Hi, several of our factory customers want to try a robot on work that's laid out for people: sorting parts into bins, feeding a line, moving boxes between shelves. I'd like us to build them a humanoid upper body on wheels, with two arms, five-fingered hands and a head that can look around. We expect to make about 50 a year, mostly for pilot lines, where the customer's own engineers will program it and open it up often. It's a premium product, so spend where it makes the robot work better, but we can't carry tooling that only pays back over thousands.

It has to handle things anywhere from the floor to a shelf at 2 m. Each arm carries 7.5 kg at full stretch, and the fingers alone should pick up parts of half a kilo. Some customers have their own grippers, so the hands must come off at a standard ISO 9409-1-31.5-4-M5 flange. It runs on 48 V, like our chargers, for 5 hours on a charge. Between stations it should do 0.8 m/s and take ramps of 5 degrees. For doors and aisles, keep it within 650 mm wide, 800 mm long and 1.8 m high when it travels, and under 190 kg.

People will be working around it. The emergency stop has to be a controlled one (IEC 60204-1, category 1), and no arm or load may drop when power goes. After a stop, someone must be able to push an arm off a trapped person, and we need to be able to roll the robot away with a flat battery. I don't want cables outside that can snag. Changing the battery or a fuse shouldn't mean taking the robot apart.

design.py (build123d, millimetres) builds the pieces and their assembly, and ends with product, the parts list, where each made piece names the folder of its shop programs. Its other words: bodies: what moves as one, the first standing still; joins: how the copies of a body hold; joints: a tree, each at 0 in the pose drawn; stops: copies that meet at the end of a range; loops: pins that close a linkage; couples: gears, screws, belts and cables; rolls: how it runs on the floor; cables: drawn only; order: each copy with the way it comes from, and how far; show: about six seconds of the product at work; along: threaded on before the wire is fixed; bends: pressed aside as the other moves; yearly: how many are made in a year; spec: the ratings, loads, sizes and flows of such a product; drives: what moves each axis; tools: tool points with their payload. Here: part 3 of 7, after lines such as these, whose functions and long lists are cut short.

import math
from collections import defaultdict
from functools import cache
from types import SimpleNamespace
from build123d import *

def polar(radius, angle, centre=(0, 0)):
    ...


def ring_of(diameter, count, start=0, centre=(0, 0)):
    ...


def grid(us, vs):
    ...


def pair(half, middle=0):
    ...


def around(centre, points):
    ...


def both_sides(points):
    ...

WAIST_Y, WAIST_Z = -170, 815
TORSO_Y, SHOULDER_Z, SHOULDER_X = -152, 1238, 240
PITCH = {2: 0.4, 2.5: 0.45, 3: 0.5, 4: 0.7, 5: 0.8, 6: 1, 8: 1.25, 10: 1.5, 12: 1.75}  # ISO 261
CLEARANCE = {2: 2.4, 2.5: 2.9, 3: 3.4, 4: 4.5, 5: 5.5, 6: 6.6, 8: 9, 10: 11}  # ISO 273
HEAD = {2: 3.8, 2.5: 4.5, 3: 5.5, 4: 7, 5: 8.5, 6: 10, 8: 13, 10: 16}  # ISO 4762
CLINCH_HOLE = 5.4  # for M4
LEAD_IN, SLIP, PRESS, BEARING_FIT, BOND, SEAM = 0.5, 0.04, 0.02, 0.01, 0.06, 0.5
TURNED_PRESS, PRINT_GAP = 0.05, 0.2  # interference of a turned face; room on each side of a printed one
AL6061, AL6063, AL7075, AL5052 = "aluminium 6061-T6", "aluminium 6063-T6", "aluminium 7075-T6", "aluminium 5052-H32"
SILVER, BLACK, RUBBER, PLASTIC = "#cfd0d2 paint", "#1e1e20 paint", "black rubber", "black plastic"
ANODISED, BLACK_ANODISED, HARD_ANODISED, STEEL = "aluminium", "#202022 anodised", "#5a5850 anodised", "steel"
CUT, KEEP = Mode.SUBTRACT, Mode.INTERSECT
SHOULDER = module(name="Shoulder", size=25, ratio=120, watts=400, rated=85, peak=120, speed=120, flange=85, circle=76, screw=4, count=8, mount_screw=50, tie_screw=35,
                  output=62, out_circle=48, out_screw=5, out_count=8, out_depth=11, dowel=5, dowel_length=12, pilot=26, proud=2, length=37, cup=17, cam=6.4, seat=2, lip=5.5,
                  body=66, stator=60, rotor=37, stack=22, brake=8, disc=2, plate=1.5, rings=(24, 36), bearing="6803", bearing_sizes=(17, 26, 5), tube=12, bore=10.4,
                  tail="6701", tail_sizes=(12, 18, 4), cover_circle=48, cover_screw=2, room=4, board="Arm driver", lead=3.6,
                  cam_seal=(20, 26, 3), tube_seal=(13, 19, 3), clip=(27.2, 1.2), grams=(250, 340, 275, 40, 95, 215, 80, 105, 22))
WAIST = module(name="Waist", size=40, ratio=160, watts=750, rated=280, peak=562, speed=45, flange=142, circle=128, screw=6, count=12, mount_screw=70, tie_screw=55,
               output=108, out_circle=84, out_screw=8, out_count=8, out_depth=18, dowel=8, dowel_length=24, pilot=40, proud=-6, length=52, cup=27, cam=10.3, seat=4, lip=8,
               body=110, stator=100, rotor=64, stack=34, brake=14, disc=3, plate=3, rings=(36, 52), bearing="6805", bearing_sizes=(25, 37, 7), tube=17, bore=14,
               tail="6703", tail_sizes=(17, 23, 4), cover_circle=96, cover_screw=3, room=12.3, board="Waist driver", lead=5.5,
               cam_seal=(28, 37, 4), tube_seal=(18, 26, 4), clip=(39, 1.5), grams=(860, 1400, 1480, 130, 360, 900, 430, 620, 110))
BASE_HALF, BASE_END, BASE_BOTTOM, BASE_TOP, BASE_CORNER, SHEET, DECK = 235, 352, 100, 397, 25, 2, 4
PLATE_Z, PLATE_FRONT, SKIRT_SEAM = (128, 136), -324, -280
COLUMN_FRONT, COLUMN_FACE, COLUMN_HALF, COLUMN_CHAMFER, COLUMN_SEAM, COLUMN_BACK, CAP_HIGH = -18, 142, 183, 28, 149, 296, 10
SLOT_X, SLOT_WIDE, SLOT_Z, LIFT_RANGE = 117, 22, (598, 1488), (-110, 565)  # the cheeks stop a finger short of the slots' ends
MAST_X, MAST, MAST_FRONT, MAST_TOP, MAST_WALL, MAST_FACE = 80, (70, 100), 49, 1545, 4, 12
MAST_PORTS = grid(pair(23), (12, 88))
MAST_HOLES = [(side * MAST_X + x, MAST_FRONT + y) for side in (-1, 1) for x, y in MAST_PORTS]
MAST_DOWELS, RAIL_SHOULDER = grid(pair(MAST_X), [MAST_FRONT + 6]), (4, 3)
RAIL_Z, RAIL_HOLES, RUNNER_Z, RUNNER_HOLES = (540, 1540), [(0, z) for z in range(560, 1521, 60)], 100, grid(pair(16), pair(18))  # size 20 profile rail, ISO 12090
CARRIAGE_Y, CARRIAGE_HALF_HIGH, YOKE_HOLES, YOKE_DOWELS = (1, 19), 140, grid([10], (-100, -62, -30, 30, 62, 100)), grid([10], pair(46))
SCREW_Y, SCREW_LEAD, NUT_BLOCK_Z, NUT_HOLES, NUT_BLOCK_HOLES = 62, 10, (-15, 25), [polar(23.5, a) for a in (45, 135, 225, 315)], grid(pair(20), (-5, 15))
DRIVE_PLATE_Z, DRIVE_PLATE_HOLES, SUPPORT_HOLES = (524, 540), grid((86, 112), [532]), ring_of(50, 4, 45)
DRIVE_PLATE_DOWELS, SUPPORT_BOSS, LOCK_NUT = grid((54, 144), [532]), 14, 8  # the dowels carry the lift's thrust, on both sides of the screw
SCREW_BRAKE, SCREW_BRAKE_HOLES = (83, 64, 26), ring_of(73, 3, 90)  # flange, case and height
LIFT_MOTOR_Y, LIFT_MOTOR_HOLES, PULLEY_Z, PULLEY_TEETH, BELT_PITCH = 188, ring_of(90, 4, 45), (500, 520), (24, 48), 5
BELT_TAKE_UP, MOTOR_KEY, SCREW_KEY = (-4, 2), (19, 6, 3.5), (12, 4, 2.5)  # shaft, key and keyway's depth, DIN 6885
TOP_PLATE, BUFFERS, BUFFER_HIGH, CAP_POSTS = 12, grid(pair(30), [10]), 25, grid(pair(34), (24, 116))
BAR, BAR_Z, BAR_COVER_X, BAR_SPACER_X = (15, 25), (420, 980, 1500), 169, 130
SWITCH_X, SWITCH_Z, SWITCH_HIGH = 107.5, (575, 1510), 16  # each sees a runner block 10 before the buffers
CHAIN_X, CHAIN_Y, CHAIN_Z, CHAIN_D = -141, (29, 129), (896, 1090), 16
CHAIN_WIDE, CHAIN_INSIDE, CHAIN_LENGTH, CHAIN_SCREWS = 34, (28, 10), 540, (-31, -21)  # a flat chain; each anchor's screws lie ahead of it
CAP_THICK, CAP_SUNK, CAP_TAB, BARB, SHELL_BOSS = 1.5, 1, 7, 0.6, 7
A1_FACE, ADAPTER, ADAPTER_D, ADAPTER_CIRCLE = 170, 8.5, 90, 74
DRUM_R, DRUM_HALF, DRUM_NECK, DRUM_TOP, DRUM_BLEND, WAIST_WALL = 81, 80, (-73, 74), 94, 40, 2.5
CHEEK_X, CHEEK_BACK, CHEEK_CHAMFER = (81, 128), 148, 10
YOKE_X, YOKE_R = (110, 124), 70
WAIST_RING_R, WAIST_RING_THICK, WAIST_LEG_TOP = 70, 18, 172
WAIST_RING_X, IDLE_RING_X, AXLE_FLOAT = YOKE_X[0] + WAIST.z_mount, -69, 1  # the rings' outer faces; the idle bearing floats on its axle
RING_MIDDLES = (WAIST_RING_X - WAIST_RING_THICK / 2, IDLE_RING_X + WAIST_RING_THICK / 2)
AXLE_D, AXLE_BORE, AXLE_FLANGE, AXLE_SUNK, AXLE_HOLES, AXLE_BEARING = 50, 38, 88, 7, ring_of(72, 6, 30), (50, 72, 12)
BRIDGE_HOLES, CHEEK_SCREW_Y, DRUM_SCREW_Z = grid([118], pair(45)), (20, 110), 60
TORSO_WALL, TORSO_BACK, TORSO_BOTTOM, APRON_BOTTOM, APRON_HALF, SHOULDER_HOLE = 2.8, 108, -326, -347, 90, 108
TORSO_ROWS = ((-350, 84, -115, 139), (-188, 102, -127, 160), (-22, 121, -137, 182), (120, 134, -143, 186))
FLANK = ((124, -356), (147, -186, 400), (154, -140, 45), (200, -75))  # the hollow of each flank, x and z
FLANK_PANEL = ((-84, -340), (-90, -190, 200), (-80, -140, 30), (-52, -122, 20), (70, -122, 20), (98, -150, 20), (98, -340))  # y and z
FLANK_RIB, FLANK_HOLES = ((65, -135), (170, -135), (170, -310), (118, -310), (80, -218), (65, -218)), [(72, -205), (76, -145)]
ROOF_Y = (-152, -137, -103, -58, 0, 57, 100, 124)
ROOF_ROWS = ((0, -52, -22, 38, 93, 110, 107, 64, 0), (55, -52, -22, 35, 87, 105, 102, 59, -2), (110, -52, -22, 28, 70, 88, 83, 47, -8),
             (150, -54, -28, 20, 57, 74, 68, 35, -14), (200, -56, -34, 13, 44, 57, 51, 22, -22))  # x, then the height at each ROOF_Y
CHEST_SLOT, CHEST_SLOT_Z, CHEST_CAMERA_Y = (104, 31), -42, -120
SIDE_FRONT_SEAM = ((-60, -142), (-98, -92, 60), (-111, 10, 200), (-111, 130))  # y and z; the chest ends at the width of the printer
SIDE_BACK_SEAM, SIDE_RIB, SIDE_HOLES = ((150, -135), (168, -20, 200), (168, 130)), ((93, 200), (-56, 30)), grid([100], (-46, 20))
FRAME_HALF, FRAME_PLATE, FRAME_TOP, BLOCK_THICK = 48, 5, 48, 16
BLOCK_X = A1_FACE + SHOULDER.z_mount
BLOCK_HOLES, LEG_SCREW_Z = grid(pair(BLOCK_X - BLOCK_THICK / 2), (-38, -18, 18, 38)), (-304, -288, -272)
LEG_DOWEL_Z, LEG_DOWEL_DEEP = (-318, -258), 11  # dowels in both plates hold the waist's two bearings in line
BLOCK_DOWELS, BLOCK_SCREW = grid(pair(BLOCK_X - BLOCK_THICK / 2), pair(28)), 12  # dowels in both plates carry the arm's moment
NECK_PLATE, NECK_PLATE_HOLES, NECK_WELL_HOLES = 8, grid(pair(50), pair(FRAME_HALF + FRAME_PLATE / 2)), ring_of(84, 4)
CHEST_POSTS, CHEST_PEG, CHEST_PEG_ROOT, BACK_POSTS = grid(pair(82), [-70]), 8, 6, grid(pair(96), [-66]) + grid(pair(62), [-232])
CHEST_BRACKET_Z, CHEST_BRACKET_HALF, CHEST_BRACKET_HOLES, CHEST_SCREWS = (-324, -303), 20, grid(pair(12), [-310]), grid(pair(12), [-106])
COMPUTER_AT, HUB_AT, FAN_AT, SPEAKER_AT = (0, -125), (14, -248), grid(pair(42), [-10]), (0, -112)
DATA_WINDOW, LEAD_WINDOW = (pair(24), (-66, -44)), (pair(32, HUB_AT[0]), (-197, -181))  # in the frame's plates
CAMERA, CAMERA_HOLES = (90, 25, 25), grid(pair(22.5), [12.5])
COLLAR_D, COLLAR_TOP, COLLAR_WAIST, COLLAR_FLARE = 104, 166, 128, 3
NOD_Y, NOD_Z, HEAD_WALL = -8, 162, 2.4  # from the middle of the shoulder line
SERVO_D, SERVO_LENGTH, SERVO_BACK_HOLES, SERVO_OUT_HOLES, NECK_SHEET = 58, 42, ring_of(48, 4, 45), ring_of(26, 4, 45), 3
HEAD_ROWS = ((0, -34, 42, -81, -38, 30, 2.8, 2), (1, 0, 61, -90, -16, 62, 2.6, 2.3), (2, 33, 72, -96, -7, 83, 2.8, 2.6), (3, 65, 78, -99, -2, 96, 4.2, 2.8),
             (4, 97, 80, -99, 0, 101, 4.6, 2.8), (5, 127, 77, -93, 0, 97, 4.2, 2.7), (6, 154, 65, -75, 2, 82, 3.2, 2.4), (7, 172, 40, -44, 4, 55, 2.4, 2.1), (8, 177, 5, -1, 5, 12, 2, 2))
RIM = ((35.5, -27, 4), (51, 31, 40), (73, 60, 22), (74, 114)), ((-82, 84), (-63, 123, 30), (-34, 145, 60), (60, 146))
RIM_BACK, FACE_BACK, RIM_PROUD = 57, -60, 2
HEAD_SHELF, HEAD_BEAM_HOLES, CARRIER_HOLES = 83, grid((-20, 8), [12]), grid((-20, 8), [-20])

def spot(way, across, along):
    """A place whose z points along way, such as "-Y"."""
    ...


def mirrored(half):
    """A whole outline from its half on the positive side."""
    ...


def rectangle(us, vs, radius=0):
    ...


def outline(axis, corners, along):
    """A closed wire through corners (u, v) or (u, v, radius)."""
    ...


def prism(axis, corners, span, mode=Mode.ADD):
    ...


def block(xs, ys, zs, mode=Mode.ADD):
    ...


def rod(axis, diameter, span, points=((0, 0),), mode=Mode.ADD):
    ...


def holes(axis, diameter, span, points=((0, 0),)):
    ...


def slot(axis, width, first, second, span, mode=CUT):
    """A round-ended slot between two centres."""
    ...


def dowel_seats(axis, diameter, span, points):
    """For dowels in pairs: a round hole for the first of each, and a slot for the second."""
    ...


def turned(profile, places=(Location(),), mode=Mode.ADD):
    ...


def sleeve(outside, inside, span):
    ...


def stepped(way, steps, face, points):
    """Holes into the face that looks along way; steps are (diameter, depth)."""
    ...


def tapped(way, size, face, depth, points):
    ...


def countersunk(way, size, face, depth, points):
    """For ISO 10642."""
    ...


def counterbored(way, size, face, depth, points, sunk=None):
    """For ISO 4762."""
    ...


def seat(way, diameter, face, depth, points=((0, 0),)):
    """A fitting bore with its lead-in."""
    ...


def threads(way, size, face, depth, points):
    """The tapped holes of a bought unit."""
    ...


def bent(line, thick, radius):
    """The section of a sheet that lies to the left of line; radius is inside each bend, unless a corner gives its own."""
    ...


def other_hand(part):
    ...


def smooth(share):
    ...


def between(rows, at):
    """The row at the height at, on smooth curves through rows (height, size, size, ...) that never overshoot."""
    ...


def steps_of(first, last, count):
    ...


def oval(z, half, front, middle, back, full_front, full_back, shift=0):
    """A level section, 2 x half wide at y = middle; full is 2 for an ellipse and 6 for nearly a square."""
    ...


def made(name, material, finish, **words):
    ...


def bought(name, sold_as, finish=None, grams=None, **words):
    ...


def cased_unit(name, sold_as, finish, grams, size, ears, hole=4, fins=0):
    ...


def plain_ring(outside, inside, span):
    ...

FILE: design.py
@bought("Slot brush", "pair of brush strips 900, polyamide bristles, self-adhesive", PLASTIC, 110, flexible=True)
def make_slot_brush():
    # Its bristles part round the yoke wherever that stands; they are drawn as a sheet with a gap
    face = COLUMN_FRONT + SHEET
    with BuildPart() as brush:
        block(pair(SLOT_WIDE / 2 + 7), (face, face + 1.5), (SLOT_Z[0] - 6, SLOT_Z[1] + 6))
        block(pair((YOKE_X[1] - YOKE_X[0]) / 2 + 0.1), (face, face + 2), pair(YOKE_R + 0.1, WAIST_Z), CUT)
    return brush.part


@bought("Clinch nut", "CLINCH M4")
def make_clinch_nut():
    with BuildPart() as nut:
        turned([(4, -0.9), (CLINCH_HOLE, -0.9), (CLINCH_HOLE, 0), (7.9, 0), (7.9, 2), (4, 2)])
    return nut.part


def mast_void():
    (wide, deep), boss = MAST, 22
    side = wide / 2 - MAST_WALL
    return mirrored([(wide / 2 - boss, MAST_FACE, 3), (wide / 2 - boss, boss, 6), (side, boss, 3), (side, deep - boss, 3), (wide / 2 - boss, deep - boss, 6), (wide / 2 - boss, deep - 8, 3)])


def mast_profile(side):
    """Its milled rail seat is y = 0; heights are those above the floor."""
    (wide, deep), span = MAST, (PLATE_Z[1], MAST_TOP)
    with BuildPart() as mast:
        prism("Z", mirrored([(wide / 2, 0), (wide / 2, deep, 1)]), span)
        if side > 0:  # this rail lies against a milled shoulder; the other is tightened as the carriage is run along it
            block((-10 - RAIL_SHOULDER[0], -10), (-RAIL_SHOULDER[1], 0), span)
        prism("Z", mast_void(), span, CUT)
        holes("Z", 10 - PITCH[10], span, MAST_PORTS)
        holes("Z", 10, (span[0], span[0] + 26), MAST_PORTS)
        holes("Z", 10, (span[1] - 22, span[1]), MAST_PORTS)
        for way, end in zip(("-Z", "+Z"), span):
            stepped(way, [(8.03, 0), (8.03, 12)], end, [(0, MAST_DOWELS[0][1] - MAST_FRONT)])
        stepped("-X" if side > 0 else "+X", [(6.03, 0), (6.03, 7)], -side * wide / 2, [(y - MAST_FRONT, z) for y, z in DRIVE_PLATE_DOWELS])
        holes("Y", 5, (0, MAST_FACE), RAIL_HOLES)
        holes("Y", 6, (deep - 8, deep), grid([0], BAR_Z))
        holes("X", CLEARANCE[6], pair(wide / 2), [(y - MAST_FRONT, z) for y, z in DRIVE_PLATE_HOLES])
        holes("X", HEAD[6] + 1, (0, side * wide / 2), [(y - MAST_FRONT, z) for y, z in DRIVE_PLATE_HOLES])  # for screw and driver
        if side > 0:
            tapped("-Y", 3, 0, 5, [(SWITCH_X - MAST_X, z + rise) for z in SWITCH_Z for rise in pair(8)])
        else:
            holes("X", 4, (-wide / 2, MAST_WALL - wide / 2), [(CHAIN_Y[1] + y - MAST_FRONT, CHAIN_Z[1]) for y in CHAIN_SCREWS])
    return mast.part

@made("Left mast", AL6063, BLACK_ANODISED)
def make_left_mast():
    return mast_profile(1)


@made("Right mast", AL6063, BLACK_ANODISED)
def make_right_mast():
    return mast_profile(-1)


def rail_section(play):
    return mirrored([(10 + play, 0), (10 + play, -7), (7.5 + play, -9.5), (7.5 + play, -11.5), (10 + play, -14), (10 + play, -17.5 - play)])


@bought("Rail", "profile rail size 20 x 1000", STEEL, 2200)
def make_rail():
    with BuildPart() as rail:
        prism("Z", rail_section(0), RAIL_Z)
        stepped("-Y", [(9.5, 0), (9.5, 8.5), (6, 8.5), (6, 17.5)], -17.5, RAIL_HOLES)
    return rail.part


@bought("Runner block", "runner block size 20, 17 kN", STEEL, 300, threads=threads("-Y", 5, -30, 7, RUNNER_HOLES))
def make_runner_block():
    with BuildPart() as runner:
        block(pair(22), (-30, -4.6), pair(25))
        block(pair(21), (-29, -4.6), pair(38.5))
        prism("Z", rail_section(0.03), pair(40), CUT)
        holes("Y", 5, (-30, -23), RUNNER_HOLES)
    return runner.part


@made("Carriage", AL6061, BLACK_ANODISED)
def make_carriage():
    """Heights are from the waist's axis."""
    front, back = CARRIAGE_Y
    with BuildPart() as carriage:
        block(pair(YOKE_X[0]), CARRIAGE_Y, pair(CARRIAGE_HALF_HIGH))
        for z in pair(80):
            prism("Y", rectangle(pair(44), pair(38, z), 10), CARRIAGE_Y, CUT)
        counterbored("-Y", 5, front, back - front, [p for at in grid(pair(MAST_X), pair(RUNNER_Z)) for p in around(at, RUNNER_HOLES)], 8)
        counterbored("-Y", 8, front, back - front, NUT_BLOCK_HOLES)
        tapped("+X", 8, YOKE_X[0], 19, YOKE_HOLES)
        tapped("-X", 8, -YOKE_X[0], 19, YOKE_HOLES)
        for way, side in (("+X", 1), ("-X", -1)):
            stepped(way, [(8 - PRESS, 0), (8 - PRESS, 14)], side * YOKE_X[0], YOKE_DOWELS)
    return carriage.part


def yoke():
    """About the waist's axis, with its outer face at x = 0 and its inner one toward -x."""
    thick, heel = YOKE_X[1] - YOKE_X[0], CARRIAGE_Y[1] - WAIST_Y
    half = [(heel, 115, 3), (heel - 25, 115, 6), (heel - 25, YOKE_R, 6.5), (-YOKE_R, YOKE_R, YOKE_R)]
    prism("X", [*half, *((y, -z, r) for y, z, r in reversed(half))], (-thick, 0))
    holes("X", CLEARANCE[8], (-thick, 0), [(y - WAIST_Y, z) for y, z in YOKE_HOLES])
    holes("X", 8 + PRESS, (-thick, 0), [(y - WAIST_Y, z) for y, z in YOKE_DOWELS])  # reamed in one clamping with the bore on the waist's axis
    counterbored("+X", 4, 0, thick, BRIDGE_HOLES, 6)
    return thick, heel


@made("Drive yoke", AL7075, BLACK_ANODISED)
def make_drive_yoke():
    with BuildPart() as plate:
        thick, heel = yoke()
        seat("+X", WAIST.pilot, 0, thick)
        countersunk("+X", WAIST.out_screw, 0, thick, WAIST.out_holes)
        holes("X", WAIST.dowel + 0.03, (-thick, 0), WAIST.dowel_holes)
        tapped("-Z", 4, -YOKE_R, 10, grid([-thick / 2], CHEEK_SCREW_Y))
    return plate.part


@made("Idle yoke", AL7075, BLACK_ANODISED)
def make_idle_yoke():
    """It is fitted upside down. The cables run in its slot."""
    with BuildPart() as plate:
        thick, heel = yoke()
        stepped("+X", [(AXLE_FLANGE + 0.4, 0), (AXLE_FLANGE + 0.4, AXLE_SUNK)], 0, [(0, 0)])
        seat("+X", AXLE_D + 6, -AXLE_SUNK, thick - AXLE_SUNK)
        holes("X", 5, (-thick, 0), AXLE_HOLES)
        block((-thick, 0), (0, heel), pair(10), CUT)
        holes("X", 4, (-thick, 0), [(CHAIN_Y[0] + y - WAIST_Y, WAIST_Z - CHAIN_Z[0]) for y in CHAIN_SCREWS])
        tapped("+Z", 4, YOKE_R, 10, grid([-thick / 2], CHEEK_SCREW_Y))
    return plate.part


@made("Nut block", AL6061, BLACK_ANODISED)
def make_nut_block():
    with BuildPart() as holder:
        block(pair(32), (CARRIAGE_Y[1], SCREW_Y + 30), NUT_BLOCK_Z)
        seat("-Z", 36, NUT_BLOCK_Z[0], NUT_BLOCK_Z[1] - NUT_BLOCK_Z[0], [(0, SCREW_Y)])
        tapped("-Z", 6, NUT_BLOCK_Z[0], 13, around((0, SCREW_Y), NUT_HOLES))
        tapped("-Y", 8, CARRIAGE_Y[1], 14, NUT_BLOCK_HOLES)
    return holder.part


BALL_SCREW = f"ball screw 20 x {SCREW_LEAD}, C5, ends machined, with flanged nut"
SUPPORT_SEAT = DRIVE_PLATE_Z[1] + SUPPORT_BOSS
SUPPORT_TOP, LOCK_NUT_TOP, SCREW_TOP = SUPPORT_SEAT + 15, SUPPORT_SEAT - 23, MAST_TOP + TOP_PLATE + SCREW_BRAKE[2] - 4
LOCK_THREAD = {"d": 15, "pitch": 1}


def keyway(key):
    """Where a pulley's key lies in its shaft: across x and y, and from the shaft's end."""
    shaft, size, deep = key
    return (shaft / 2 - deep, shaft), pair((size - PRESS) / 2), (2, 18)


@bought("Ball screw", BALL_SCREW, STEEL, 2400, threads=[{"male": True, **LOCK_THREAD, "from": (0, 0, PULLEY_Z[1]), "to": (0, 0, LOCK_NUT_TOP + 2)}])
def make_ball_screw():
    """Its lower end is that for an FK15: a journal of 49, of which the last 13 are M15 x 1."""
    journal, thread_end, neck = 15 + BEARING_FIT, LOCK_NUT_TOP + 2, MAST_TOP + TOP_PLATE - 2
    with BuildPart() as spindle:
        turned([(0, PULLEY_Z[0]), (12, PULLEY_Z[0], LEAD_IN), (12, PULLEY_Z[1]), (15, PULLEY_Z[1]), (15, thread_end), (journal, thread_end), (journal, SUPPORT_TOP), (20, SUPPORT_TOP),
                (20, MAST_TOP - 3), (journal, MAST_TOP - 3), (journal, neck, LEAD_IN), (12, neck), (12, SCREW_TOP, LEAD_IN), (0, SCREW_TOP)])
        xs, ys, zs = keyway(SCREW_KEY)
        for start in (PULLEY_Z[0], SCREW_TOP - sum(zs)):
            block(xs, ys, [start + z for z in zs], CUT)
    return spindle.part


@bought("Lock nut", "lock nut M15 x 1 for a screw support, 22 across, with its locking screw", "blackened steel", 16,
        threads=[{"male": False, **LOCK_THREAD, "from": (0, 0, 0), "to": (0, 0, -LOCK_NUT)}])
def make_lock_nut():
    with BuildPart() as nut:
        prism("Z", rectangle(pair(11), pair(11), 4), (-LOCK_NUT, 0))
        holes("Z", LOCK_THREAD["d"], (-LOCK_NUT, 0))
    return nut.part


LIFT_BRAKE = "spring-applied brake 4 N m, 24 V 12 W, with encoder, bore 12 with keyway"


@bought("Screw brake case", LIFT_BRAKE, "zinc steel", 480)
def make_screw_brake_case():
    flange, case, high = SCREW_BRAKE
    with BuildPart() as brake:
        turned([(22.1, 0), (flange, 0), (flange, 4), (case, 4), (case, high, 1), (22.1, high), (22.1, 8.1), (54.2, 8.1), (54.2, 3.9), (22.1, 3.9)])
        holes("Z", CLEARANCE[4], (0, 4), SCREW_BRAKE_HOLES)
    return brake.part


@bought("Screw brake disc", LIFT_BRAKE, "dark grey plastic", 70)
def make_screw_brake_disc():
    (bore, size, deep), span = SCREW_KEY, (1, SCREW_BRAKE[2] - 4)
    with BuildPart() as disc:
        sleeve(22, bore + PRESS, span)
        sleeve(54, 22, (4, 8))
        block((0, bore / 2 - deep + size + 0.3), pair(size / 2), span, CUT)
    return disc.part


@bought("Ball nut", BALL_SCREW, STEEL, 330)
def make_ball_nut():
    face = NUT_BLOCK_Z[0]
    with BuildPart() as nut:
        turned([(20.06, face - 10), (58, face - 10), (58, face), (36 - SLIP, face), (36 - SLIP, face + 45, LEAD_IN), (20.06, face + 45)])
        holes("Z", CLEARANCE[6], (face - 10, face), NUT_HOLES)
    return nut.part


def support_case(high, deep):
    prism("Z", rectangle(pair(26), pair(26), 7), (0, high))
    turned([(0, 0), (40 - SLIP, 0), (40 - SLIP, -deep, LEAD_IN), (0, -deep)])
    holes("Z", 24.06, (-deep, high))
    holes("Z", 30.06, pair(3.03, (high - deep) / 2))
    holes("Z", CLEARANCE[5], (0, high), SUPPORT_HOLES)


def support_ring(high, deep, collar=0, sunk=0):
    sleeve(24, 15, (-deep - collar, high - sunk))
    sleeve(30, 15, pair(3, (high - deep) / 2))


FIXED_SUPPORT, FLOATING_SUPPORT = "screw support FK15, paired angular-contact bearings and collars", "screw support FF15, floating ball bearing"


@bought("Fixed support case", FIXED_SUPPORT, "blackened steel", 300)
def make_fixed_support_case():
    with BuildPart() as case:
        support_case(15, 17)
    return case.part


@bought("Fixed support ring", FIXED_SUPPORT, STEEL, 60)
def make_fixed_support_ring():
    with BuildPart() as ring:
        support_ring(15, 17, SUPPORT_SEAT - 17 - LOCK_NUT_TOP)
    return ring.part


@bought("Floating support case", FLOATING_SUPPORT, "blackened steel", 200)
def make_floating_support_case():
    with BuildPart() as case:
        support_case(8, 9)
    return case.part


@bought("Floating support ring", FLOATING_SUPPORT, STEEL, 25)
def make_floating_support_ring():
    with BuildPart() as ring:
        support_ring(8, 9, sunk=5)
    return ring.part


@made("Lift drive plate", AL6061, BLACK_ANODISED)
def make_lift_drive_plate():
    """The motor slides in its slots to tighten the belt; its nuts lie in channels below."""
    half, (low, top) = MAST_X - MAST[0] / 2, DRIVE_PLATE_Z
    with BuildPart() as plate:
        block(pair(half), (-2, LIFT_MOTOR_Y + 46), DRIVE_PLATE_Z)
        prism("Z", rectangle(pair(28), pair(28, SCREW_Y), 6), (top, SUPPORT_SEAT))
        seat("+Z", 40, SUPPORT_SEAT, SUPPORT_SEAT - low, [(0, SCREW_Y)])
        ends = lambda x, y, more=0: ((x, y + BELT_TAKE_UP[0] - more), (x, y + BELT_TAKE_UP[1] + more))
        slot("Z", 70.2, *ends(0, LIFT_MOTOR_Y), (top - 3.5, top))
        slot("Z", 32, *ends(0, LIFT_MOTOR_Y), DRIVE_PLATE_Z)
        for place in around((0, LIFT_MOTOR_Y), LIFT_MOTOR_HOLES):
            slot("Z", CLEARANCE[6], *ends(*place), DRIVE_PLATE_Z)
            slot("Z", 10.4, *ends(*place, 1), (low, low + 6))
        tapped("+Z", 5, SUPPORT_SEAT, 12, around((0, SCREW_Y), SUPPORT_HOLES))
        holes("Z", 6, DRIVE_PLATE_Z, BUFFERS)
        for way, side in (("+X", 1), ("-X", -1)):
            tapped(way, 6, side * half, 14, DRIVE_PLATE_HOLES)
            stepped(way, [(6 - PRESS, 0), (6 - PRESS, 10)], side * half, DRIVE_PLATE_DOWELS)
    return plate.part


@made("Column top plate", AL6061, BLACK_ANODISED)
def make_column_top_plate():
    span, side = (0, TOP_PLATE), MAST_X + MAST[0] / 2
    with BuildPart() as plate:
        prism("Z", mirrored([(46, -2, 6), (side, MAST_FRONT - 4, 6), (side, MAST_FRONT + MAST[1] + 2, 3)]), span)
        seat("-Z", 40, 0, TOP_PLATE, [(0, SCREW_Y)])
        holes("Z", 8 - PRESS, span, MAST_DOWELS)
        holes("Z", CLEARANCE[10], span, MAST_HOLES)
        holes("Z", 5, span, around((0, SCREW_Y), SUPPORT_HOLES))
        holes("Z", 6, span, BUFFERS)
        holes("Z", 4, span, CAP_POSTS + around((0, SCREW_Y), SCREW_BRAKE_HOLES))
    return plate.part


@bought("Buffer", "rubber buffer 20 x 25 with stud M6 x 10", RUBBER, 16, material="rubber", threads=[{"male": True, "d": 6, "pitch": 1, "from": (0, 0, 0), "to": (0, 0, -10)}])
def make_buffer():
    with BuildPart() as buffer:
        turned([(0, -10), (6, -10, LEAD_IN), (6, 0), (20, 0), (20, BUFFER_HIGH, 2), (0, BUFFER_HIGH)])
    return buffer.part


LIFT_MOTOR = "servo motor 80, 48 V 750 W, with 24 V 12 W brake and multi-turn encoder"


@bought("Lift motor case", LIFT_MOTOR, BLACK, 2900)
def make_lift_motor_case():
    with BuildPart() as case:
        prism("Z", rectangle(pair(40), pair(40), 5), (0, 8))
        prism("Z", ring_of(78 / math.cos(math.pi / 8), 8, 22.5), (8, 135))
        turned([(0, -3), (70 - SLIP, -3, LEAD_IN), (70 - SLIP, 0), (64, 0), (64, 160, 3), (0, 160)])
        holes("Z", 19.06, (-3, 100))
        holes("Z", 44.06, (19.97, 90.03))
        holes("Z", CLEARANCE[6], (0, 8), LIFT_MOTOR_HOLES)
    return case.part


@bought("Lift motor rotor", LIFT_MOTOR, STEEL, 700)
def make_lift_motor_rotor():
    end = PULLEY_Z[0] - DRIVE_PLATE_Z[1]
    with BuildPart() as rotor:
        turned([(0, end), (19, end, LEAD_IN), (19, 20), (44, 20), (44, 90), (19, 90), (19, 99), (0, 99)])
        xs, ys, zs = keyway(MOTOR_KEY)
        block(xs, ys, [end + z for z in zs], CUT)
    return rotor.part


def pulley_d(teeth):
    return teeth * BELT_PITCH / math.pi - 1.14  # HTD 5M


def make_pulley(teeth, key, flange):
    (low, top), (bore, size, deep), d = PULLEY_Z, key, pulley_d(teeth)
    with BuildPart() as pulley:
        rod("Z", d, PULLEY_Z)
        holes("Z", 3.2, PULLEY_Z, ring_of(d - 1, teeth, 180 / teeth))
        for z in (low, top - flange):
            rod("Z", d + 6, (z, z + flange))
        holes("Z", bore + PRESS, PULLEY_Z)
        block((0, bore / 2 - deep + size + 0.3), pair(size / 2), PULLEY_Z, CUT)
        holes("X", 4, (0, d), [(0, (low + top) / 2)])
    return pulley.part


def list_pulley(name, teeth, key, flange, grams):
    bore, size, deep = key
    wall = (pulley_d(teeth) - bore) / 2 + deep - size - 0.3
    bought(name, f"timing pulley HTD 5M, {teeth} teeth, 15 wide, flanged, bore {bore} with keyway", ANODISED, grams,
           threads=threads("+X", 4, pulley_d(teeth) / 2, wall, [(0, sum(PULLEY_Z) / 2)]))(lambda: make_pulley(teeth, key, flange))


list_pulley("Motor pulley", PULLEY_TEETH[0], MOTOR_KEY, 1.5, 45)
list_pulley("Screw pulley", PULLEY_TEETH[1], SCREW_KEY, 1.5, 240)


@bought("Motor nut", "ISO4032 M6")
def make_motor_nut():
    with BuildPart() as nut:
        prism("Z", ring_of(10 / math.cos(math.pi / 6), 6), (0, 5.2))
        holes("Z", 6, (0, 5.2))
    return nut.part


@bought("Belt", "toothed belt HTD 435-5M-15", RUBBER, 25, material="rubber")
def make_belt():
    # Its teeth aren't drawn
    with BuildPart() as belt:
        for more, mode in ((1.7, Mode.ADD), (0, CUT)):
            small, large = (pulley_d(teeth) / 2 + more for teeth in PULLEY_TEETH)
            lean = math.degrees(math.asin((large - small) / (LIFT_MOTOR_Y - SCREW_Y)))
            touch = [polar(r, angle, (0, y)) for r, y, angle in ((large, SCREW_Y, lean), (small, LIFT_MOTOR_Y, lean), (small, LIFT_MOTOR_Y, 180 - lean), (large, SCREW_Y, 180 - lean))]
            with BuildSketch(Plane.XY.offset(sum(PULLEY_Z) / 2)):
                with BuildLine():
                    Line(touch[0], touch[1])
                    ThreePointArc(touch[1], (0, LIFT_MOTOR_Y + small), touch[2])
                    Line(touch[2], touch[3])
                    ThreePointArc(touch[3], (0, SCREW_Y - large), touch[0])
                make_face()
            extrude(amount=7.5, both=True, mode=mode)
    return belt.part


@made("Cross bar", AL6063, ANODISED)
def make_cross_bar():
    with BuildPart() as bar:
        block(pair(BAR_COVER_X + 8), (0, BAR[0]), pair(BAR[1] / 2))
        for size, x in ((CLEARANCE[6], MAST_X), (CLEARANCE[4], BAR_COVER_X), (5, BAR_SPACER_X)):
            holes("Y", size, (0, BAR[0]), grid(pair(x), [0]))
    return bar.part


@bought("Limit switch", "inductive limit switch 8 x 16 x 30, sensing to 4, 24 V", "#e0b020 plastic", 16)
def make_limit_switch():
    with BuildPart() as switch:
        block(pair(4), (-SWITCH_HIGH, 0), pair(15))
        holes("Y", CLEARANCE[3], (-SWITCH_HIGH, 0), grid([0], pair(8)))
    return switch.part


def make_chain_anchor(reach):
    """The drag chain ends on its top, and the cables pass at the origin; it is screwed to the face at x = reach."""
    side, toe = -CHAIN_WIDE / 2, CHAIN_SCREWS[0] - 5
    with BuildPart() as anchor:
        prism("Z", [(reach, toe), (reach, 12), (side, 12, 4), (side, -11, 2), (reach - 5, -11), (reach - 5, toe)], pair(8))
        prism("Z", rectangle(*(pair(size / 2) for size in CHAIN_INSIDE), 1), pair(8), CUT)
        holes("X", CLEARANCE[4], (reach - 5, reach), grid(CHAIN_SCREWS, [0]))
    return anchor.part


DRAG_CHAIN = f"{CHAIN_INSIDE[0]} x {CHAIN_INSIDE[1]} inside, for a chain {CHAIN_LENGTH} long"
bought("Moving chain anchor", f"drag chain end bracket, short, {DRAG_CHAIN}", PLASTIC, 9)(lambda: make_chain_anchor(-CHAIN_X - YOKE_X[1]))
bought("Fixed chain anchor", f"drag chain end bracket, long, {DRAG_CHAIN}", PLASTIC, 12)(lambda: make_chain_anchor(-CHAIN_X - MAST_X - MAST[0] / 2))


# ================================================================ Waist
def d_shape(radius, back):
    return [(back, -radius), (back, radius), (-radius, radius, radius), (-radius, -radius, radius)]


def waist_ring():
    """A ring on the waist's axis, with a leg for the torso's plates."""
    front, back = pair(FRAME_HALF, TORSO_Y - WAIST_Y)
    r = WAIST_RING_R
    prism("X", [(-r, -r, r), (r, -r, r), (r, DRUM_SCREW_Z + 12, 10), (back, DRUM_SCREW_Z + 24, 10), (back, WAIST_LEG_TOP), (front, WAIST_LEG_TOP), (front, 88, 20), (-r, 48, r)], (0, WAIST_RING_THICK))
    screws, dowels = ([(WAIST_RING_THICK / 2, z + SHOULDER_Z - WAIST_Z) for z in heights] for heights in (LEG_SCREW_Z, LEG_DOWEL_Z))
    for way, face in (("-Y", front), ("+Y", back)):
        tapped(way, 8, face, 17, screws)
        stepped(way, [(6 - PRESS, 0), (6 - PRESS, LEG_DOWEL_DEEP + 2)], face, dowels)  # reamed in a jig that is located in the bore
    tapped("+Y", 4, r, 10, [(WAIST_RING_THICK / 2, DRUM_SCREW_Z)])
    prism("X", rectangle((front + 24, back - 24), (84, WAIST_LEG_TOP - 14), 10), (0, WAIST_RING_THICK), CUT)


@made("Waist drive ring", AL6061, ANODISED)
def make_waist_drive_ring():
    with BuildPart() as ring:
        waist_ring()
        seat("+X", WAIST.body, WAIST_RING_THICK, WAIST_RING_THICK)
        holes("X", WAIST.screw, (0, WAIST_RING_THICK), WAIST.mount_holes)
    return ring.part


@made("Waist idle ring", AL6061, ANODISED)
def make_waist_idle_ring():
    with BuildPart() as ring:
        waist_ring()
        seat("-X", AXLE_BEARING[1] + BOND, 0, AXLE_BEARING[2])
        holes("X", AXLE_BEARING[1] - 6, (0, WAIST_RING_THICK))
    return ring.part


@made("Waist axle", AL7075, ANODISED)
def make_waist_axle():
    """Hollow, for the cables; the flange's outer face is z = 0."""
    shoulder, journal = -YOKE_X[1] - IDLE_RING_X + AXLE_FLOAT, AXLE_D - SLIP / 2
    end = shoulder - AXLE_BEARING[2] - 2 * AXLE_FLOAT - 1
    with BuildPart() as axle:
        turned([(AXLE_BORE, 0, 2), (AXLE_FLANGE, 0, LEAD_IN), (AXLE_FLANGE, -AXLE_SUNK, LEAD_IN), (AXLE_D + 6 - SLIP, -AXLE_SUNK), (AXLE_D + 6 - SLIP, shoulder, LEAD_IN),
                (journal, shoulder), (journal, end, 1), (AXLE_BORE, end, 1)])
        countersunk("+Z", 5, 0, AXLE_SUNK, AXLE_HOLES)
        slot("Z", 20, (0, 0), (AXLE_FLANGE / 2, 0), (-15, 0))
    return axle.part


@made("Waist pilot", AL7075, ANODISED)
def make_waist_pilot():
    """Pushed through the drive yoke into the output ring, it centres the torso and carries it until the screws are in. The yoke's outer face is z = 0."""
    d, deep = WAIST.pilot - SLIP, YOKE_X[1] - YOKE_X[0] - WAIST.proud - SEAM
    with BuildPart() as pilot:
        turned([(d - 14, 1, 0.3), (d + 8, 1, 0.3), (d + 8, 0), (d, 0), (d, -deep, 1), (d - 14, -deep, LEAD_IN)])
    return pilot.part


@made("Waist drum", "PA12", SILVER)
def make_waist_drum():
    front, back = DRUM_NECK
    with BuildPart() as drum:
        for wall, mode in ((0, Mode.ADD), (WAIST_WALL, CUT)):
            rod("X", 2 * (DRUM_R - wall), pair(DRUM_HALF - wall), mode=mode)
            block(pair(DRUM_HALF - wall), (front + wall, back - wall), (0, DRUM_TOP + wall), mode)
        fillet([edge for edge in drum.edges().filter_by(Axis.X) if edge.length > 2 * DRUM_HALF - 1 and 1 < edge.center().Z < DRUM_R], DRUM_BLEND)
        block(pair(DRUM_HALF - WAIST_WALL), (front + WAIST_WALL, back - WAIST_WALL), (0, DRUM_TOP), CUT)
        holes("X", WAIST.flange + 4, pair(DRUM_HALF))
        pads = grid(RING_MIDDLES, [DRUM_SCREW_Z])
        rod("Y", 12, (WAIST_RING_R, back - 1), pads)
        holes("Y", CLEARANCE[4], (WAIST_RING_R, back), pads)
    return drum.part


@made("Waist bridge", "PA12", SILVER)
def make_waist_bridge():
    """Closes the space behind the drum, between the yokes."""
    half, high = YOKE_X[0], DRUM_R - WAIST_WALL - SEAM
    with BuildPart() as bridge:
        block(pair(half), (DRUM_R + 3, CHEEK_BACK), pair(high))
        block(pair(half - 12), (DRUM_R + 3 + WAIST_WALL, CHEEK_BACK), pair(high - WAIST_WALL), CUT)
        for side in (-1, 1):
            block(sorted((side * (half - 12), side * (half - WAIST_WALL))), (DRUM_R + 3 + WAIST_WALL, CHEEK_BACK), pair(36), CUT)
        holes("X", 3.2, pair(half), BRIDGE_HOLES)
    return bridge.part


@made("Left waist cheek", "PA12", SILVER)
def make_left_waist_cheek():
    inner, outer = CHEEK_X
    pads = grid([sum(YOKE_X) / 2], CHEEK_SCREW_Y)
    with BuildPart() as cheek:
        for wall, mode in ((0, Mode.ADD), (WAIST_WALL, CUT)):
            with BuildPart(mode=mode) as cup:
                prism("X", d_shape(DRUM_R - wall, CHEEK_BACK + wall), (inner - wall, outer - wall))
                chamfer(cup.faces().sort_by(Axis.X)[-1].edges().sort_by(Axis.Y)[:-1], CHEEK_CHAMFER - 0.6 * wall)
        rod("Z", 12, (1.5 - DRUM_R, -YOKE_R), [(x - 1, y) for x, y in pads])
        counterbored("-Z", 4, -DRUM_R, DRUM_R - YOKE_R, pads, 6)
    return cheek.part


@made("Right waist cheek", "PA12", SILVER)
def make_right_waist_cheek():
    return other_hand(make_left_waist_cheek())


# ================================================================ Torso
def leg_holes(heights, side=1):
    """Where the waist's rings meet the front plate (1) or the back plate (-1), seen from outside."""
    return grid([side * x for x in RING_MIDDLES], heights)


def frame_plate(side):
    """Lies in x and y; y is the torso's height."""
    prism("Z", mirrored([(80, TORSO_BOTTOM + 1, 4), (80, -236, 40), (88, -110, 40), (BLOCK_X, -56, 10), (BLOCK_X, FRAME_TOP, 3)]), (0, FRAME_PLATE))
    holes("Z", CLEARANCE[5], (0, FRAME_PLATE), BLOCK_HOLES)
    holes("Z", CLEARANCE[8], (0, FRAME_PLATE), leg_holes(LEG_SCREW_Z, side))
    dowel_seats("Z", 6 + PRESS, (0, FRAME_PLATE), leg_holes(LEG_DOWEL_Z[::-1], side) + BLOCK_DOWELS)
    holes("Z", 56, (0, FRAME_PLATE), FAN_AT)
    prism("Z", rectangle(*DATA_WINDOW, 8), (0, FRAME_PLATE), CUT)
    tapped("+Y", 2.5, FRAME_TOP, 6, [(x, FRAME_PLATE / 2) for x, y in NECK_PLATE_HOLES if y > 0])


COMPUTER_HOLES, FAN_HOLES, SPEAKER_HOLES = grid(pair(62), pair(40)), grid(pair(25), pair(25))[::3], grid(pair(30), [0])
POWER_BOARD, POWER_BOARD_HOLES, BOARD_LIFT = (126, 100, 2), grid(pair(58), pair(45)), 12


@made("Front frame plate", AL6061, ANODISED)
def make_front_frame_plate():
    with BuildPart() as plate:
        frame_plate(1)
        holes("Z", CHEST_PEG, (0, FRAME_PLATE), CHEST_POSTS)
        holes("Z", 4, (0, FRAME_PLATE), around(COMPUTER_AT, COMPUTER_HOLES) + CHEST_BRACKET_HOLES)
        holes("Z", 3, (0, FRAME_PLATE), around(HUB_AT, POWER_BOARD_HOLES))
        prism("Z", rectangle(*LEAD_WINDOW, 5), (0, FRAME_PLATE), CUT)
    return plate.part


@made("Back frame plate", AL6061, ANODISED)
def make_back_frame_plate():
    with BuildPart() as plate:
        frame_plate(-1)
        holes("Z", 4, (0, FRAME_PLATE), BACK_POSTS + both_sides(FLANK_HOLES + SIDE_HOLES) + [p for fan in FAN_AT for p in around(fan, FAN_HOLES)])
        holes("Z", 3, (0, FRAME_PLATE), around(SPEAKER_AT, SPEAKER_HOLES))
    return plate.part


@made("Chest bracket", "mild steel S235", "zinc steel")
def make_chest_bracket():
    plate, (foot, top) = -FRAME_HALF - FRAME_PLATE, CHEST_BRACKET_Z
    with BuildPart() as bracket:
        prism("X", bent([(CHEST_SCREWS[0][1] - 7, foot), (plate, foot), (plate, top)], SHEET, SHEET), pair(CHEST_BRACKET_HALF))
        holes("Y", CLEARANCE[4], (plate - SHEET, plate), CHEST_BRACKET_HOLES)
        holes("Z", CLEARANCE[4], (foot, foot + SHEET), CHEST_SCREWS)
    return bracket.part


@bought("Chest insert", "INSERT M4x8")
def make_chest_insert():
    return plain_ring(5, 4, (-8, 0))


def on_block(points):
    """Where holes of the frame's plates meet a side of a shoulder block."""
    return [(z, x - BLOCK_X) for x, z in points if x > 0]


@made("Shoulder block", AL6061, ANODISED)
def make_shoulder_block():
    """The module's flange bears on z = 0; x runs fore and aft."""
    with BuildPart() as holder:
        block(pair(FRAME_HALF), pair(FRAME_TOP), (-BLOCK_THICK, 0))
        module_bore("+Z", SHOULDER, 0, BLOCK_THICK, 0)
        for way, face in zip(("-X", "+X"), pair(FRAME_HALF)):
            tapped(way, 5, face, BLOCK_SCREW - FRAME_PLATE + 1.5 * PITCH[5], on_block(BLOCK_HOLES))
            stepped(way, [(6 - PRESS, 0), (6 - PRESS, LEG_DOWEL_DEEP + 2)], face, on_block(BLOCK_DOWELS))
    return holder.part


@made("Neck plate", AL6061, ANODISED)
def make_neck_plate():
    with BuildPart() as plate:
        prism("Z", rectangle(pair(58), pair(FRAME_HALF + FRAME_PLATE + 4), 6), (0, NECK_PLATE))
        holes("Z", 20, (0, NECK_PLATE))
        holes("Z", CLEARANCE[2.5], (0, NECK_PLATE), NECK_PLATE_HOLES)
        holes("Z", CLEARANCE[3], (0, NECK_PLATE), SERVO_BACK_HOLES)
        holes("Z", 4, (0, NECK_PLATE), NECK_WELL_HOLES)
    return plate.part


@cache
def torso_skin(wall):
    sections = []
    for z in steps_of(TORSO_ROWS[0][0] - wall, TORSO_ROWS[-1][0] + wall, 7):
        flat, front, half = between(TORSO_ROWS, z)
        corners = [(flat - 0.3 * wall, front + wall, 22 - wall), (half - wall, front + 0.62 * (half - flat) + 0.55 * wall, 45 - wall), (half - wall, TORSO_BACK - wall, 30 - wall)]
        sections.append(outline("Z", mirrored(corners), z))
    with BuildPart() as skin:
        add(Solid.make_loft(sections))
        for side in (-1, 1):
            corners = [(x - wall, z + 0.4 * wall, *r) for x, z, *r in FLANK] + [(FLANK[-1][0] - wall, FLANK[0][1])]
            prism("Y", [(side * x, *rest) for x, *rest in corners], pair(160), CUT)
    return skin.part

@cache
def under_roof(wall):
    """All that lies under the slope of the shoulders."""
    arches = []
    for x in steps_of(-ROOF_ROWS[-1][0], ROOF_ROWS[-1][0], 11):
        spots = [Vector(x, y * (1 - wall / 170), z - 1.1 * wall) for y, z in zip(ROOF_Y, between(ROOF_ROWS, abs(x)))]
        feet = [spots[-1], Vector(x, spots[-1].Y, -400), Vector(x, spots[0].Y, -400), spots[0]]
        arches.append(Wire([Edge.make_spline(spots, parameters=[y - ROOF_Y[0] for y in ROOF_Y]), *(Edge.make_line(a, b) for a, b in zip(feet, feet[1:]))]))
    return Solid.make_loft(arches)


@cache
def torso_walls():
    with BuildPart() as walls:
        add(torso_skin(0))
        add(torso_skin(TORSO_WALL), mode=CUT)
        add(under_roof(0), mode=KEEP)
        apron = [(APRON_HALF - 6, APRON_BOTTOM, 6), (APRON_HALF + 4, TORSO_BOTTOM, 6), (200, TORSO_BOTTOM), (200, 130)]
        prism("Y", mirrored(apron), pair(160), KEEP)
        block(pair(200), (-80, 160), (-400, TORSO_BOTTOM), CUT)
        holes("X", SHOULDER_HOLE, pair(200))
        prism("X", [(y + math.copysign(SEAM, y), z + SEAM, *r) for y, z, *r in FLANK_PANEL], pair(200), CUT)
    return walls.part


@made("Left flank", "PA12", SILVER)
def make_left_flank():
    plate = FRAME_HALF + FRAME_PLATE
    with BuildPart() as rib:
        prism("Y", FLANK_RIB, (plate, plate + 3))
        add(torso_skin(TORSO_WALL / 2), mode=KEEP)
    with BuildPart() as flank:
        prism("X", FLANK_PANEL, (0, 200))
        block((0, 200), pair(160), (-400, TORSO_BOTTOM), CUT)
        add(torso_skin(0), mode=KEEP)
        add(torso_skin(TORSO_WALL), mode=CUT)
        add(rib.part)
        holes("Y", CLEARANCE[4], (plate, plate + 3), FLANK_HOLES)
    return flank.part


@made("Right flank", "PA12", SILVER)
def make_right_flank():
    return other_hand(make_left_flank())


def torso_side(grow):
    """The room that the left side panel takes from chest and back."""
    with BuildPart() as room:
        prism("X", [(y - grow, z - grow, *r) for y, z, *r in SIDE_FRONT_SEAM] + [(0, 130), (0, SIDE_FRONT_SEAM[0][1] - grow)], (0, 200))
        prism("Y", [(x - grow, z - grow, *r) for x, z, *r in SIDE_BACK_SEAM] + [(200, 130), (200, SIDE_BACK_SEAM[0][1] - grow)], (0, 160))
    return room.part


@made("Left side panel", "PA12", SILVER)
def make_left_side_panel():
    span = (FRAME_HALF + FRAME_PLATE, FRAME_HALF + FRAME_PLATE + 3)
    with BuildPart() as rib:
        prism("Y", rectangle(*SIDE_RIB, 4), span)
        add(torso_skin(TORSO_WALL / 2), mode=KEEP)
        holes("X", SHOULDER_HOLE, (A1_FACE, 200))
        holes("Y", 11, span, [(x, z) for x, z in BLOCK_HOLES if z < SIDE_RIB[1][1]])
        holes("Y", CLEARANCE[4], span, SIDE_HOLES)
    with BuildPart() as panel:
        add(torso_walls())
        add(torso_side(0), mode=KEEP)
        add(rib.part)
    return panel.part


@made("Right side panel", "PA12", SILVER)
def make_right_side_panel():
    return other_hand(make_left_side_panel())


def obround(size, y, z):
    return outline("Y", rectangle(pair(size[0] / 2), pair(size[1] / 2, z), size[1] / 2 - 0.01), y)


@made("Chest shell", "PA12", SILVER)
def make_chest_shell():
    plate, face = -FRAME_HALF - FRAME_PLATE, between(TORSO_ROWS, CHEST_SLOT_Z)[1]
    wide, high = CHEST_SLOT
    shelf, ledge, peg = CHEST_SLOT_Z - CAMERA[2] / 2, CHEST_BRACKET_Z[0] + SHEET, CHEST_PEG - 2 * PRINT_GAP
    with BuildPart() as catch:  # a split peg with a ramp each way; the plate's front is z = 0
        turned([(0, -CHEST_PEG_ROOT), (peg, -CHEST_PEG_ROOT), (peg, FRAME_PLATE - 0.15), (CHEST_PEG + 2 * BARB, FRAME_PLATE + 0.65), (peg - 1.5, FRAME_PLATE + 4), (0, FRAME_PLATE + 4)])
        block(pair(CHEST_PEG), pair(2.2), pair(20), KEEP)
        block(pair(1.2), pair(CHEST_PEG), (-CHEST_PEG_ROOT, 20), CUT)
    with BuildPart() as chest:
        add(torso_walls())
        block(pair(200), (0, 160), pair(400), CUT)
        add([torso_side(SEAM), other_hand(torso_side(SEAM))], mode=CUT)
        for x, z in CHEST_POSTS:
            rod("Y", 13, (between(TORSO_ROWS, z)[1] + 1.5, plate), [(x, z)])
        holes("Y", CHEST_PEG + 1.6, (plate - CHEST_PEG_ROOT, plate), CHEST_POSTS)
        with Locations(*(spot("+Y", p, plate) for p in CHEST_POSTS)):
            add(catch.part.solids())
        block(pair(CHEST_BRACKET_HALF), (between(TORSO_ROWS, ledge)[1] + 1.2, CHEST_SCREWS[0][1] + 6), (ledge, ledge + 12))
        holes("Z", 5, (ledge, ledge + 10), CHEST_SCREWS)
        add(Solid.make_loft([obround((wide + 3, high + 3), face + 1.6, CHEST_SLOT_Z), obround((wide - 10, high - 6), CHEST_CAMERA_Y, CHEST_SLOT_Z)]))
        block(pair(32), (face + 2, CHEST_CAMERA_Y + CAMERA[1]), (shelf - 5, shelf))
        add(Solid.make_loft([obround((wide + 2, high + 1), face - 2, CHEST_SLOT_Z), obround((wide - 17, high - 12), CHEST_CAMERA_Y + 0.5, CHEST_SLOT_Z)]), mode=CUT)
        holes("Z", CLEARANCE[3], (shelf - 5, shelf), around((0, CHEST_CAMERA_Y), CAMERA_HOLES))
    return chest.part


@made("Back shell", "PA12", SILVER)
def make_back_shell():
    plate = FRAME_HALF + FRAME_PLATE
    with BuildPart() as back:
        add(torso_walls())
        block(pair(200), (-160, 0), pair(400), CUT)
        add([torso_side(SEAM), other_hand(torso_side(SEAM))], mode=CUT)
        rod("Y", 14, (plate, TORSO_BACK - 1), BACK_POSTS)
        counterbored("+Y", 4, TORSO_BACK, TORSO_BACK - plate, BACK_POSTS, TORSO_BACK - plate - 5)
        for x, z in FAN_AT:
            for rise in range(-24, 25, 8):  # vents
                slot("Y", 4, (x - 24, z + rise), (x + 24, z + rise), (plate, TORSO_BACK + 1))
        for rise in range(-12, 13, 8):  # for the loudspeaker
            slot("Y", 4, (-18, SPEAKER_AT[1] + rise), (18, SPEAKER_AT[1] + rise), (plate, TORSO_BACK + 1))
    return back.part


@made("Top shell", "PA12", SILVER)
def make_top_shell():
    floor = FRAME_TOP + NECK_PLATE
    with BuildPart() as well:
        rod("Z", COLLAR_D + 6, (floor, 130))
        add(under_roof(1), mode=KEEP)
    with BuildPart() as top:
        add(torso_skin(TORSO_WALL + SEAM))
        add(under_roof(0), mode=KEEP)
        add(under_roof(TORSO_WALL), mode=CUT)
        add(well.part)
        holes("Z", COLLAR_D + 0.6, (floor + 3, 130))
        holes("Z", SERVO_D + 4, (floor, floor + 3))
        holes("Z", CLEARANCE[4], (floor, floor + 3), NECK_WELL_HOLES)
    return top.part


@made("Neck collar", "PA12", BLACK)
def make_neck_collar():
    floor = FRAME_TOP + NECK_PLATE + 3
    with BuildPart() as collar:
        outer, inner = ([(r, floor), (r, COLLAR_WAIST, 300), (r + COLLAR_FLARE, COLLAR_TOP, 1)] for r in (COLLAR_D / 2, COLLAR_D / 2 - 2.2))
        revolve(Face(outline("Y", outer + inner[::-1], 0)), Axis.Z)
        for x, y in NECK_WELL_HOLES[::2]:
            slot("Z", 11, (x, y), (x * 1.08, y), (floor, floor + 3), Mode.ADD)
        holes("Z", CLEARANCE[4], (floor, floor + 3), NECK_WELL_HOLES[::2])
    return collar.part


@bought("Depth camera", "stereo depth camera 90 x 25 x 25, USB 5 V 3 W", BLACK, 72, threads=threads("-Z", 3, 0, 5, CAMERA_HOLES))
def make_depth_camera():
    """Looks toward -y from y = 0, and stands on z = 0."""
    wide, deep, high = CAMERA
    with BuildPart() as camera:
        prism("Y", rectangle(pair(wide / 2), (0, high), 10), (0, deep))
        holes("Y", 11, (0, 1), grid((-27, 0, 27), [high / 2]))
        holes("Z", 3, (0, 5), CAMERA_HOLES)
    return camera.part


cased_unit("Perception computer", "AI computer 275 TOPS, 12 cores, with fan, Ethernet and three CAN FD ports, 9 to 60 V 60 W", "dark grey paint", 1580, (110, 110, 60), COMPUTER_HOLES, fins=11)
cased_unit("Speaker", "loudspeaker in its box, 4 ohm 5 W, with USB amplifier", PLASTIC, 70, (48, 36, 22), SPEAKER_HOLES, 3)


@bought("Fan", "fan 60 x 15, 12 V 1.2 W, with finger guard", PLASTIC, 40)
def make_fan():
    with BuildPart() as fan:
        prism("Z", rectangle(pair(30), pair(30), 4), (0, 15))
        holes("Z", 56, (0, 15))
        rod("Z", 24, (1, 15))
        for angle in range(0, 360, 45):
            prism("Z", [polar(11, angle - 12), polar(28.5, angle - 4), polar(28.5, angle + 14), polar(11, angle + 12)], (6, 8))
        holes("Z", CLEARANCE[4], (0, 15), FAN_HOLES)
    return fan.part


@made("Power board", "FR4", "green")
def make_power_board():
    with BuildPart() as board:
        prism("Z", rectangle(pair(POWER_BOARD[0] / 2), pair(POWER_BOARD[1] / 2), 3), (0, POWER_BOARD[2]))
        holes("Z", 3.2, (0, POWER_BOARD[2]), POWER_BOARD_HOLES)
    return board.part


# ================================================================ Neck and head
@bought("Neck servo case", "hollow servo actuator 58, 48 V 30 W, 50:1, with encoder and CAN driver", BLACK_ANODISED, 240, threads=threads("-Z", 3, 0, 6, SERVO_BACK_HOLES))
def make_neck_servo_case():
    with BuildPart() as case:
        turned([(14.1, 0), (SERVO_D, 0, 1), (SERVO_D, SERVO_LENGTH - 2, 1), (36.1, SERVO_LENGTH - 2), (36.1, 34), (44.1, 34), (44.1, 28), (14.1, 28)])
        holes("Z", 3, (0, 6), SERVO_BACK_HOLES)
    return case.part


@bought("Neck servo output", "hollow servo actuator 58, 48 V 30 W, 50:1, with encoder and CAN driver", STEEL, 70, threads=threads("+Z", 3, SERVO_LENGTH, 7, SERVO_OUT_HOLES))
def make_neck_servo_output():
    with BuildPart() as output:
        turned([(12, 1), (14, 1), (14, 28.05), (44, 28.05), (44, 33.95), (36, 33.95), (36, SERVO_LENGTH, LEAD_IN), (12, SERVO_LENGTH, 3)])
        holes("Z", 3, (SERVO_LENGTH - 7, SERVO_LENGTH), SERVO_OUT_HOLES)
    return output.part


@made("Neck bracket", "structural steel S355", BLACK)
def make_neck_bracket():
    """Stands on the turning servo, and holds the nodding servo by its back."""
    back, rise = -SERVO_LENGTH / 2 - NECK_SHEET, NOD_Z - FRAME_TOP - NECK_PLATE - SERVO_LENGTH
    with BuildPart() as bracket:
        prism("Y", bent([(back, rise + 26), (back, 0), (20, 0)], NECK_SHEET, NECK_SHEET), pair(40))
        prism("X", [(-23, -1), (23, -1), (23, 14), (NOD_Y + 26, 30), (NOD_Y + 26, rise + 26, 12), (NOD_Y - 26, rise + 26, 12), (NOD_Y - 26, 30), (-23, 14)], pair(40), KEEP)
        holes("Z", CLEARANCE[3], (0, NECK_SHEET), SERVO_OUT_HOLES)
        holes("Z", 13, (0, NECK_SHEET))
        holes("X", CLEARANCE[3], (back, back + NECK_SHEET), around((NOD_Y, rise), SERVO_BACK_HOLES))
    return bracket.part


@made("Head frame", AL5052, BLACK_ANODISED)
def make_head_frame():
    face = SERVO_LENGTH / 2
    with BuildPart() as holder:
        prism("Y", bent([(face + NECK_SHEET, -18), (face + NECK_SHEET, HEAD_SHELF), (-28, HEAD_SHELF)], NECK_SHEET, NECK_SHEET), pair(40))
        prism("X", [(-18, -18, 10), (18, -18, 10), (18, 30), (24, 60), (24, 90), (-28, 90), (-28, 60), (-18, 30)], pair(40), KEEP)
        holes("X", CLEARANCE[3], (face, face + NECK_SHEET), SERVO_OUT_HOLES)
        holes("Z", 4, (HEAD_SHELF - NECK_SHEET, HEAD_SHELF), HEAD_BEAM_HOLES + CARRIER_HOLES)
    return holder.part


@cache
def head_skin(wall):
    sections = []
    for step in sorted([*steps_of(0, HEAD_ROWS[-1][0], 17), HEAD_ROWS[-1][0] - 0.25]):  # closer at the crown
        z, half, front, middle, back, *full = between(HEAD_ROWS, step)
        dome = smooth((step - 4.5) / 3.5)
        side = wall * (1 - dome ** 3)
        sections.append(oval(z - wall * dome - wall * (step == 0), half - side, front + side, middle, back - side, *full))
    return Solid.make_loft(sections)


def face_window(grow):
    """What lies within the rim's outer edge."""
    face, temple = RIM
    with BuildPart() as window:
        prism("Y", mirrored([(x + grow, z - grow * (k == 0), *r) for k, (x, z, *r) in enumerate(face)]), (-120, FACE_BACK))
        prism("X", [(-120, temple[0][1] - grow), *((y + grow, z - grow, *r) for y, z, *r in temple), (temple[-1][0] + grow, 190), (-120, 190)], pair(90))
        block(pair(90), (RIM_BACK, 120), (0, 190), CUT)
    return window.part
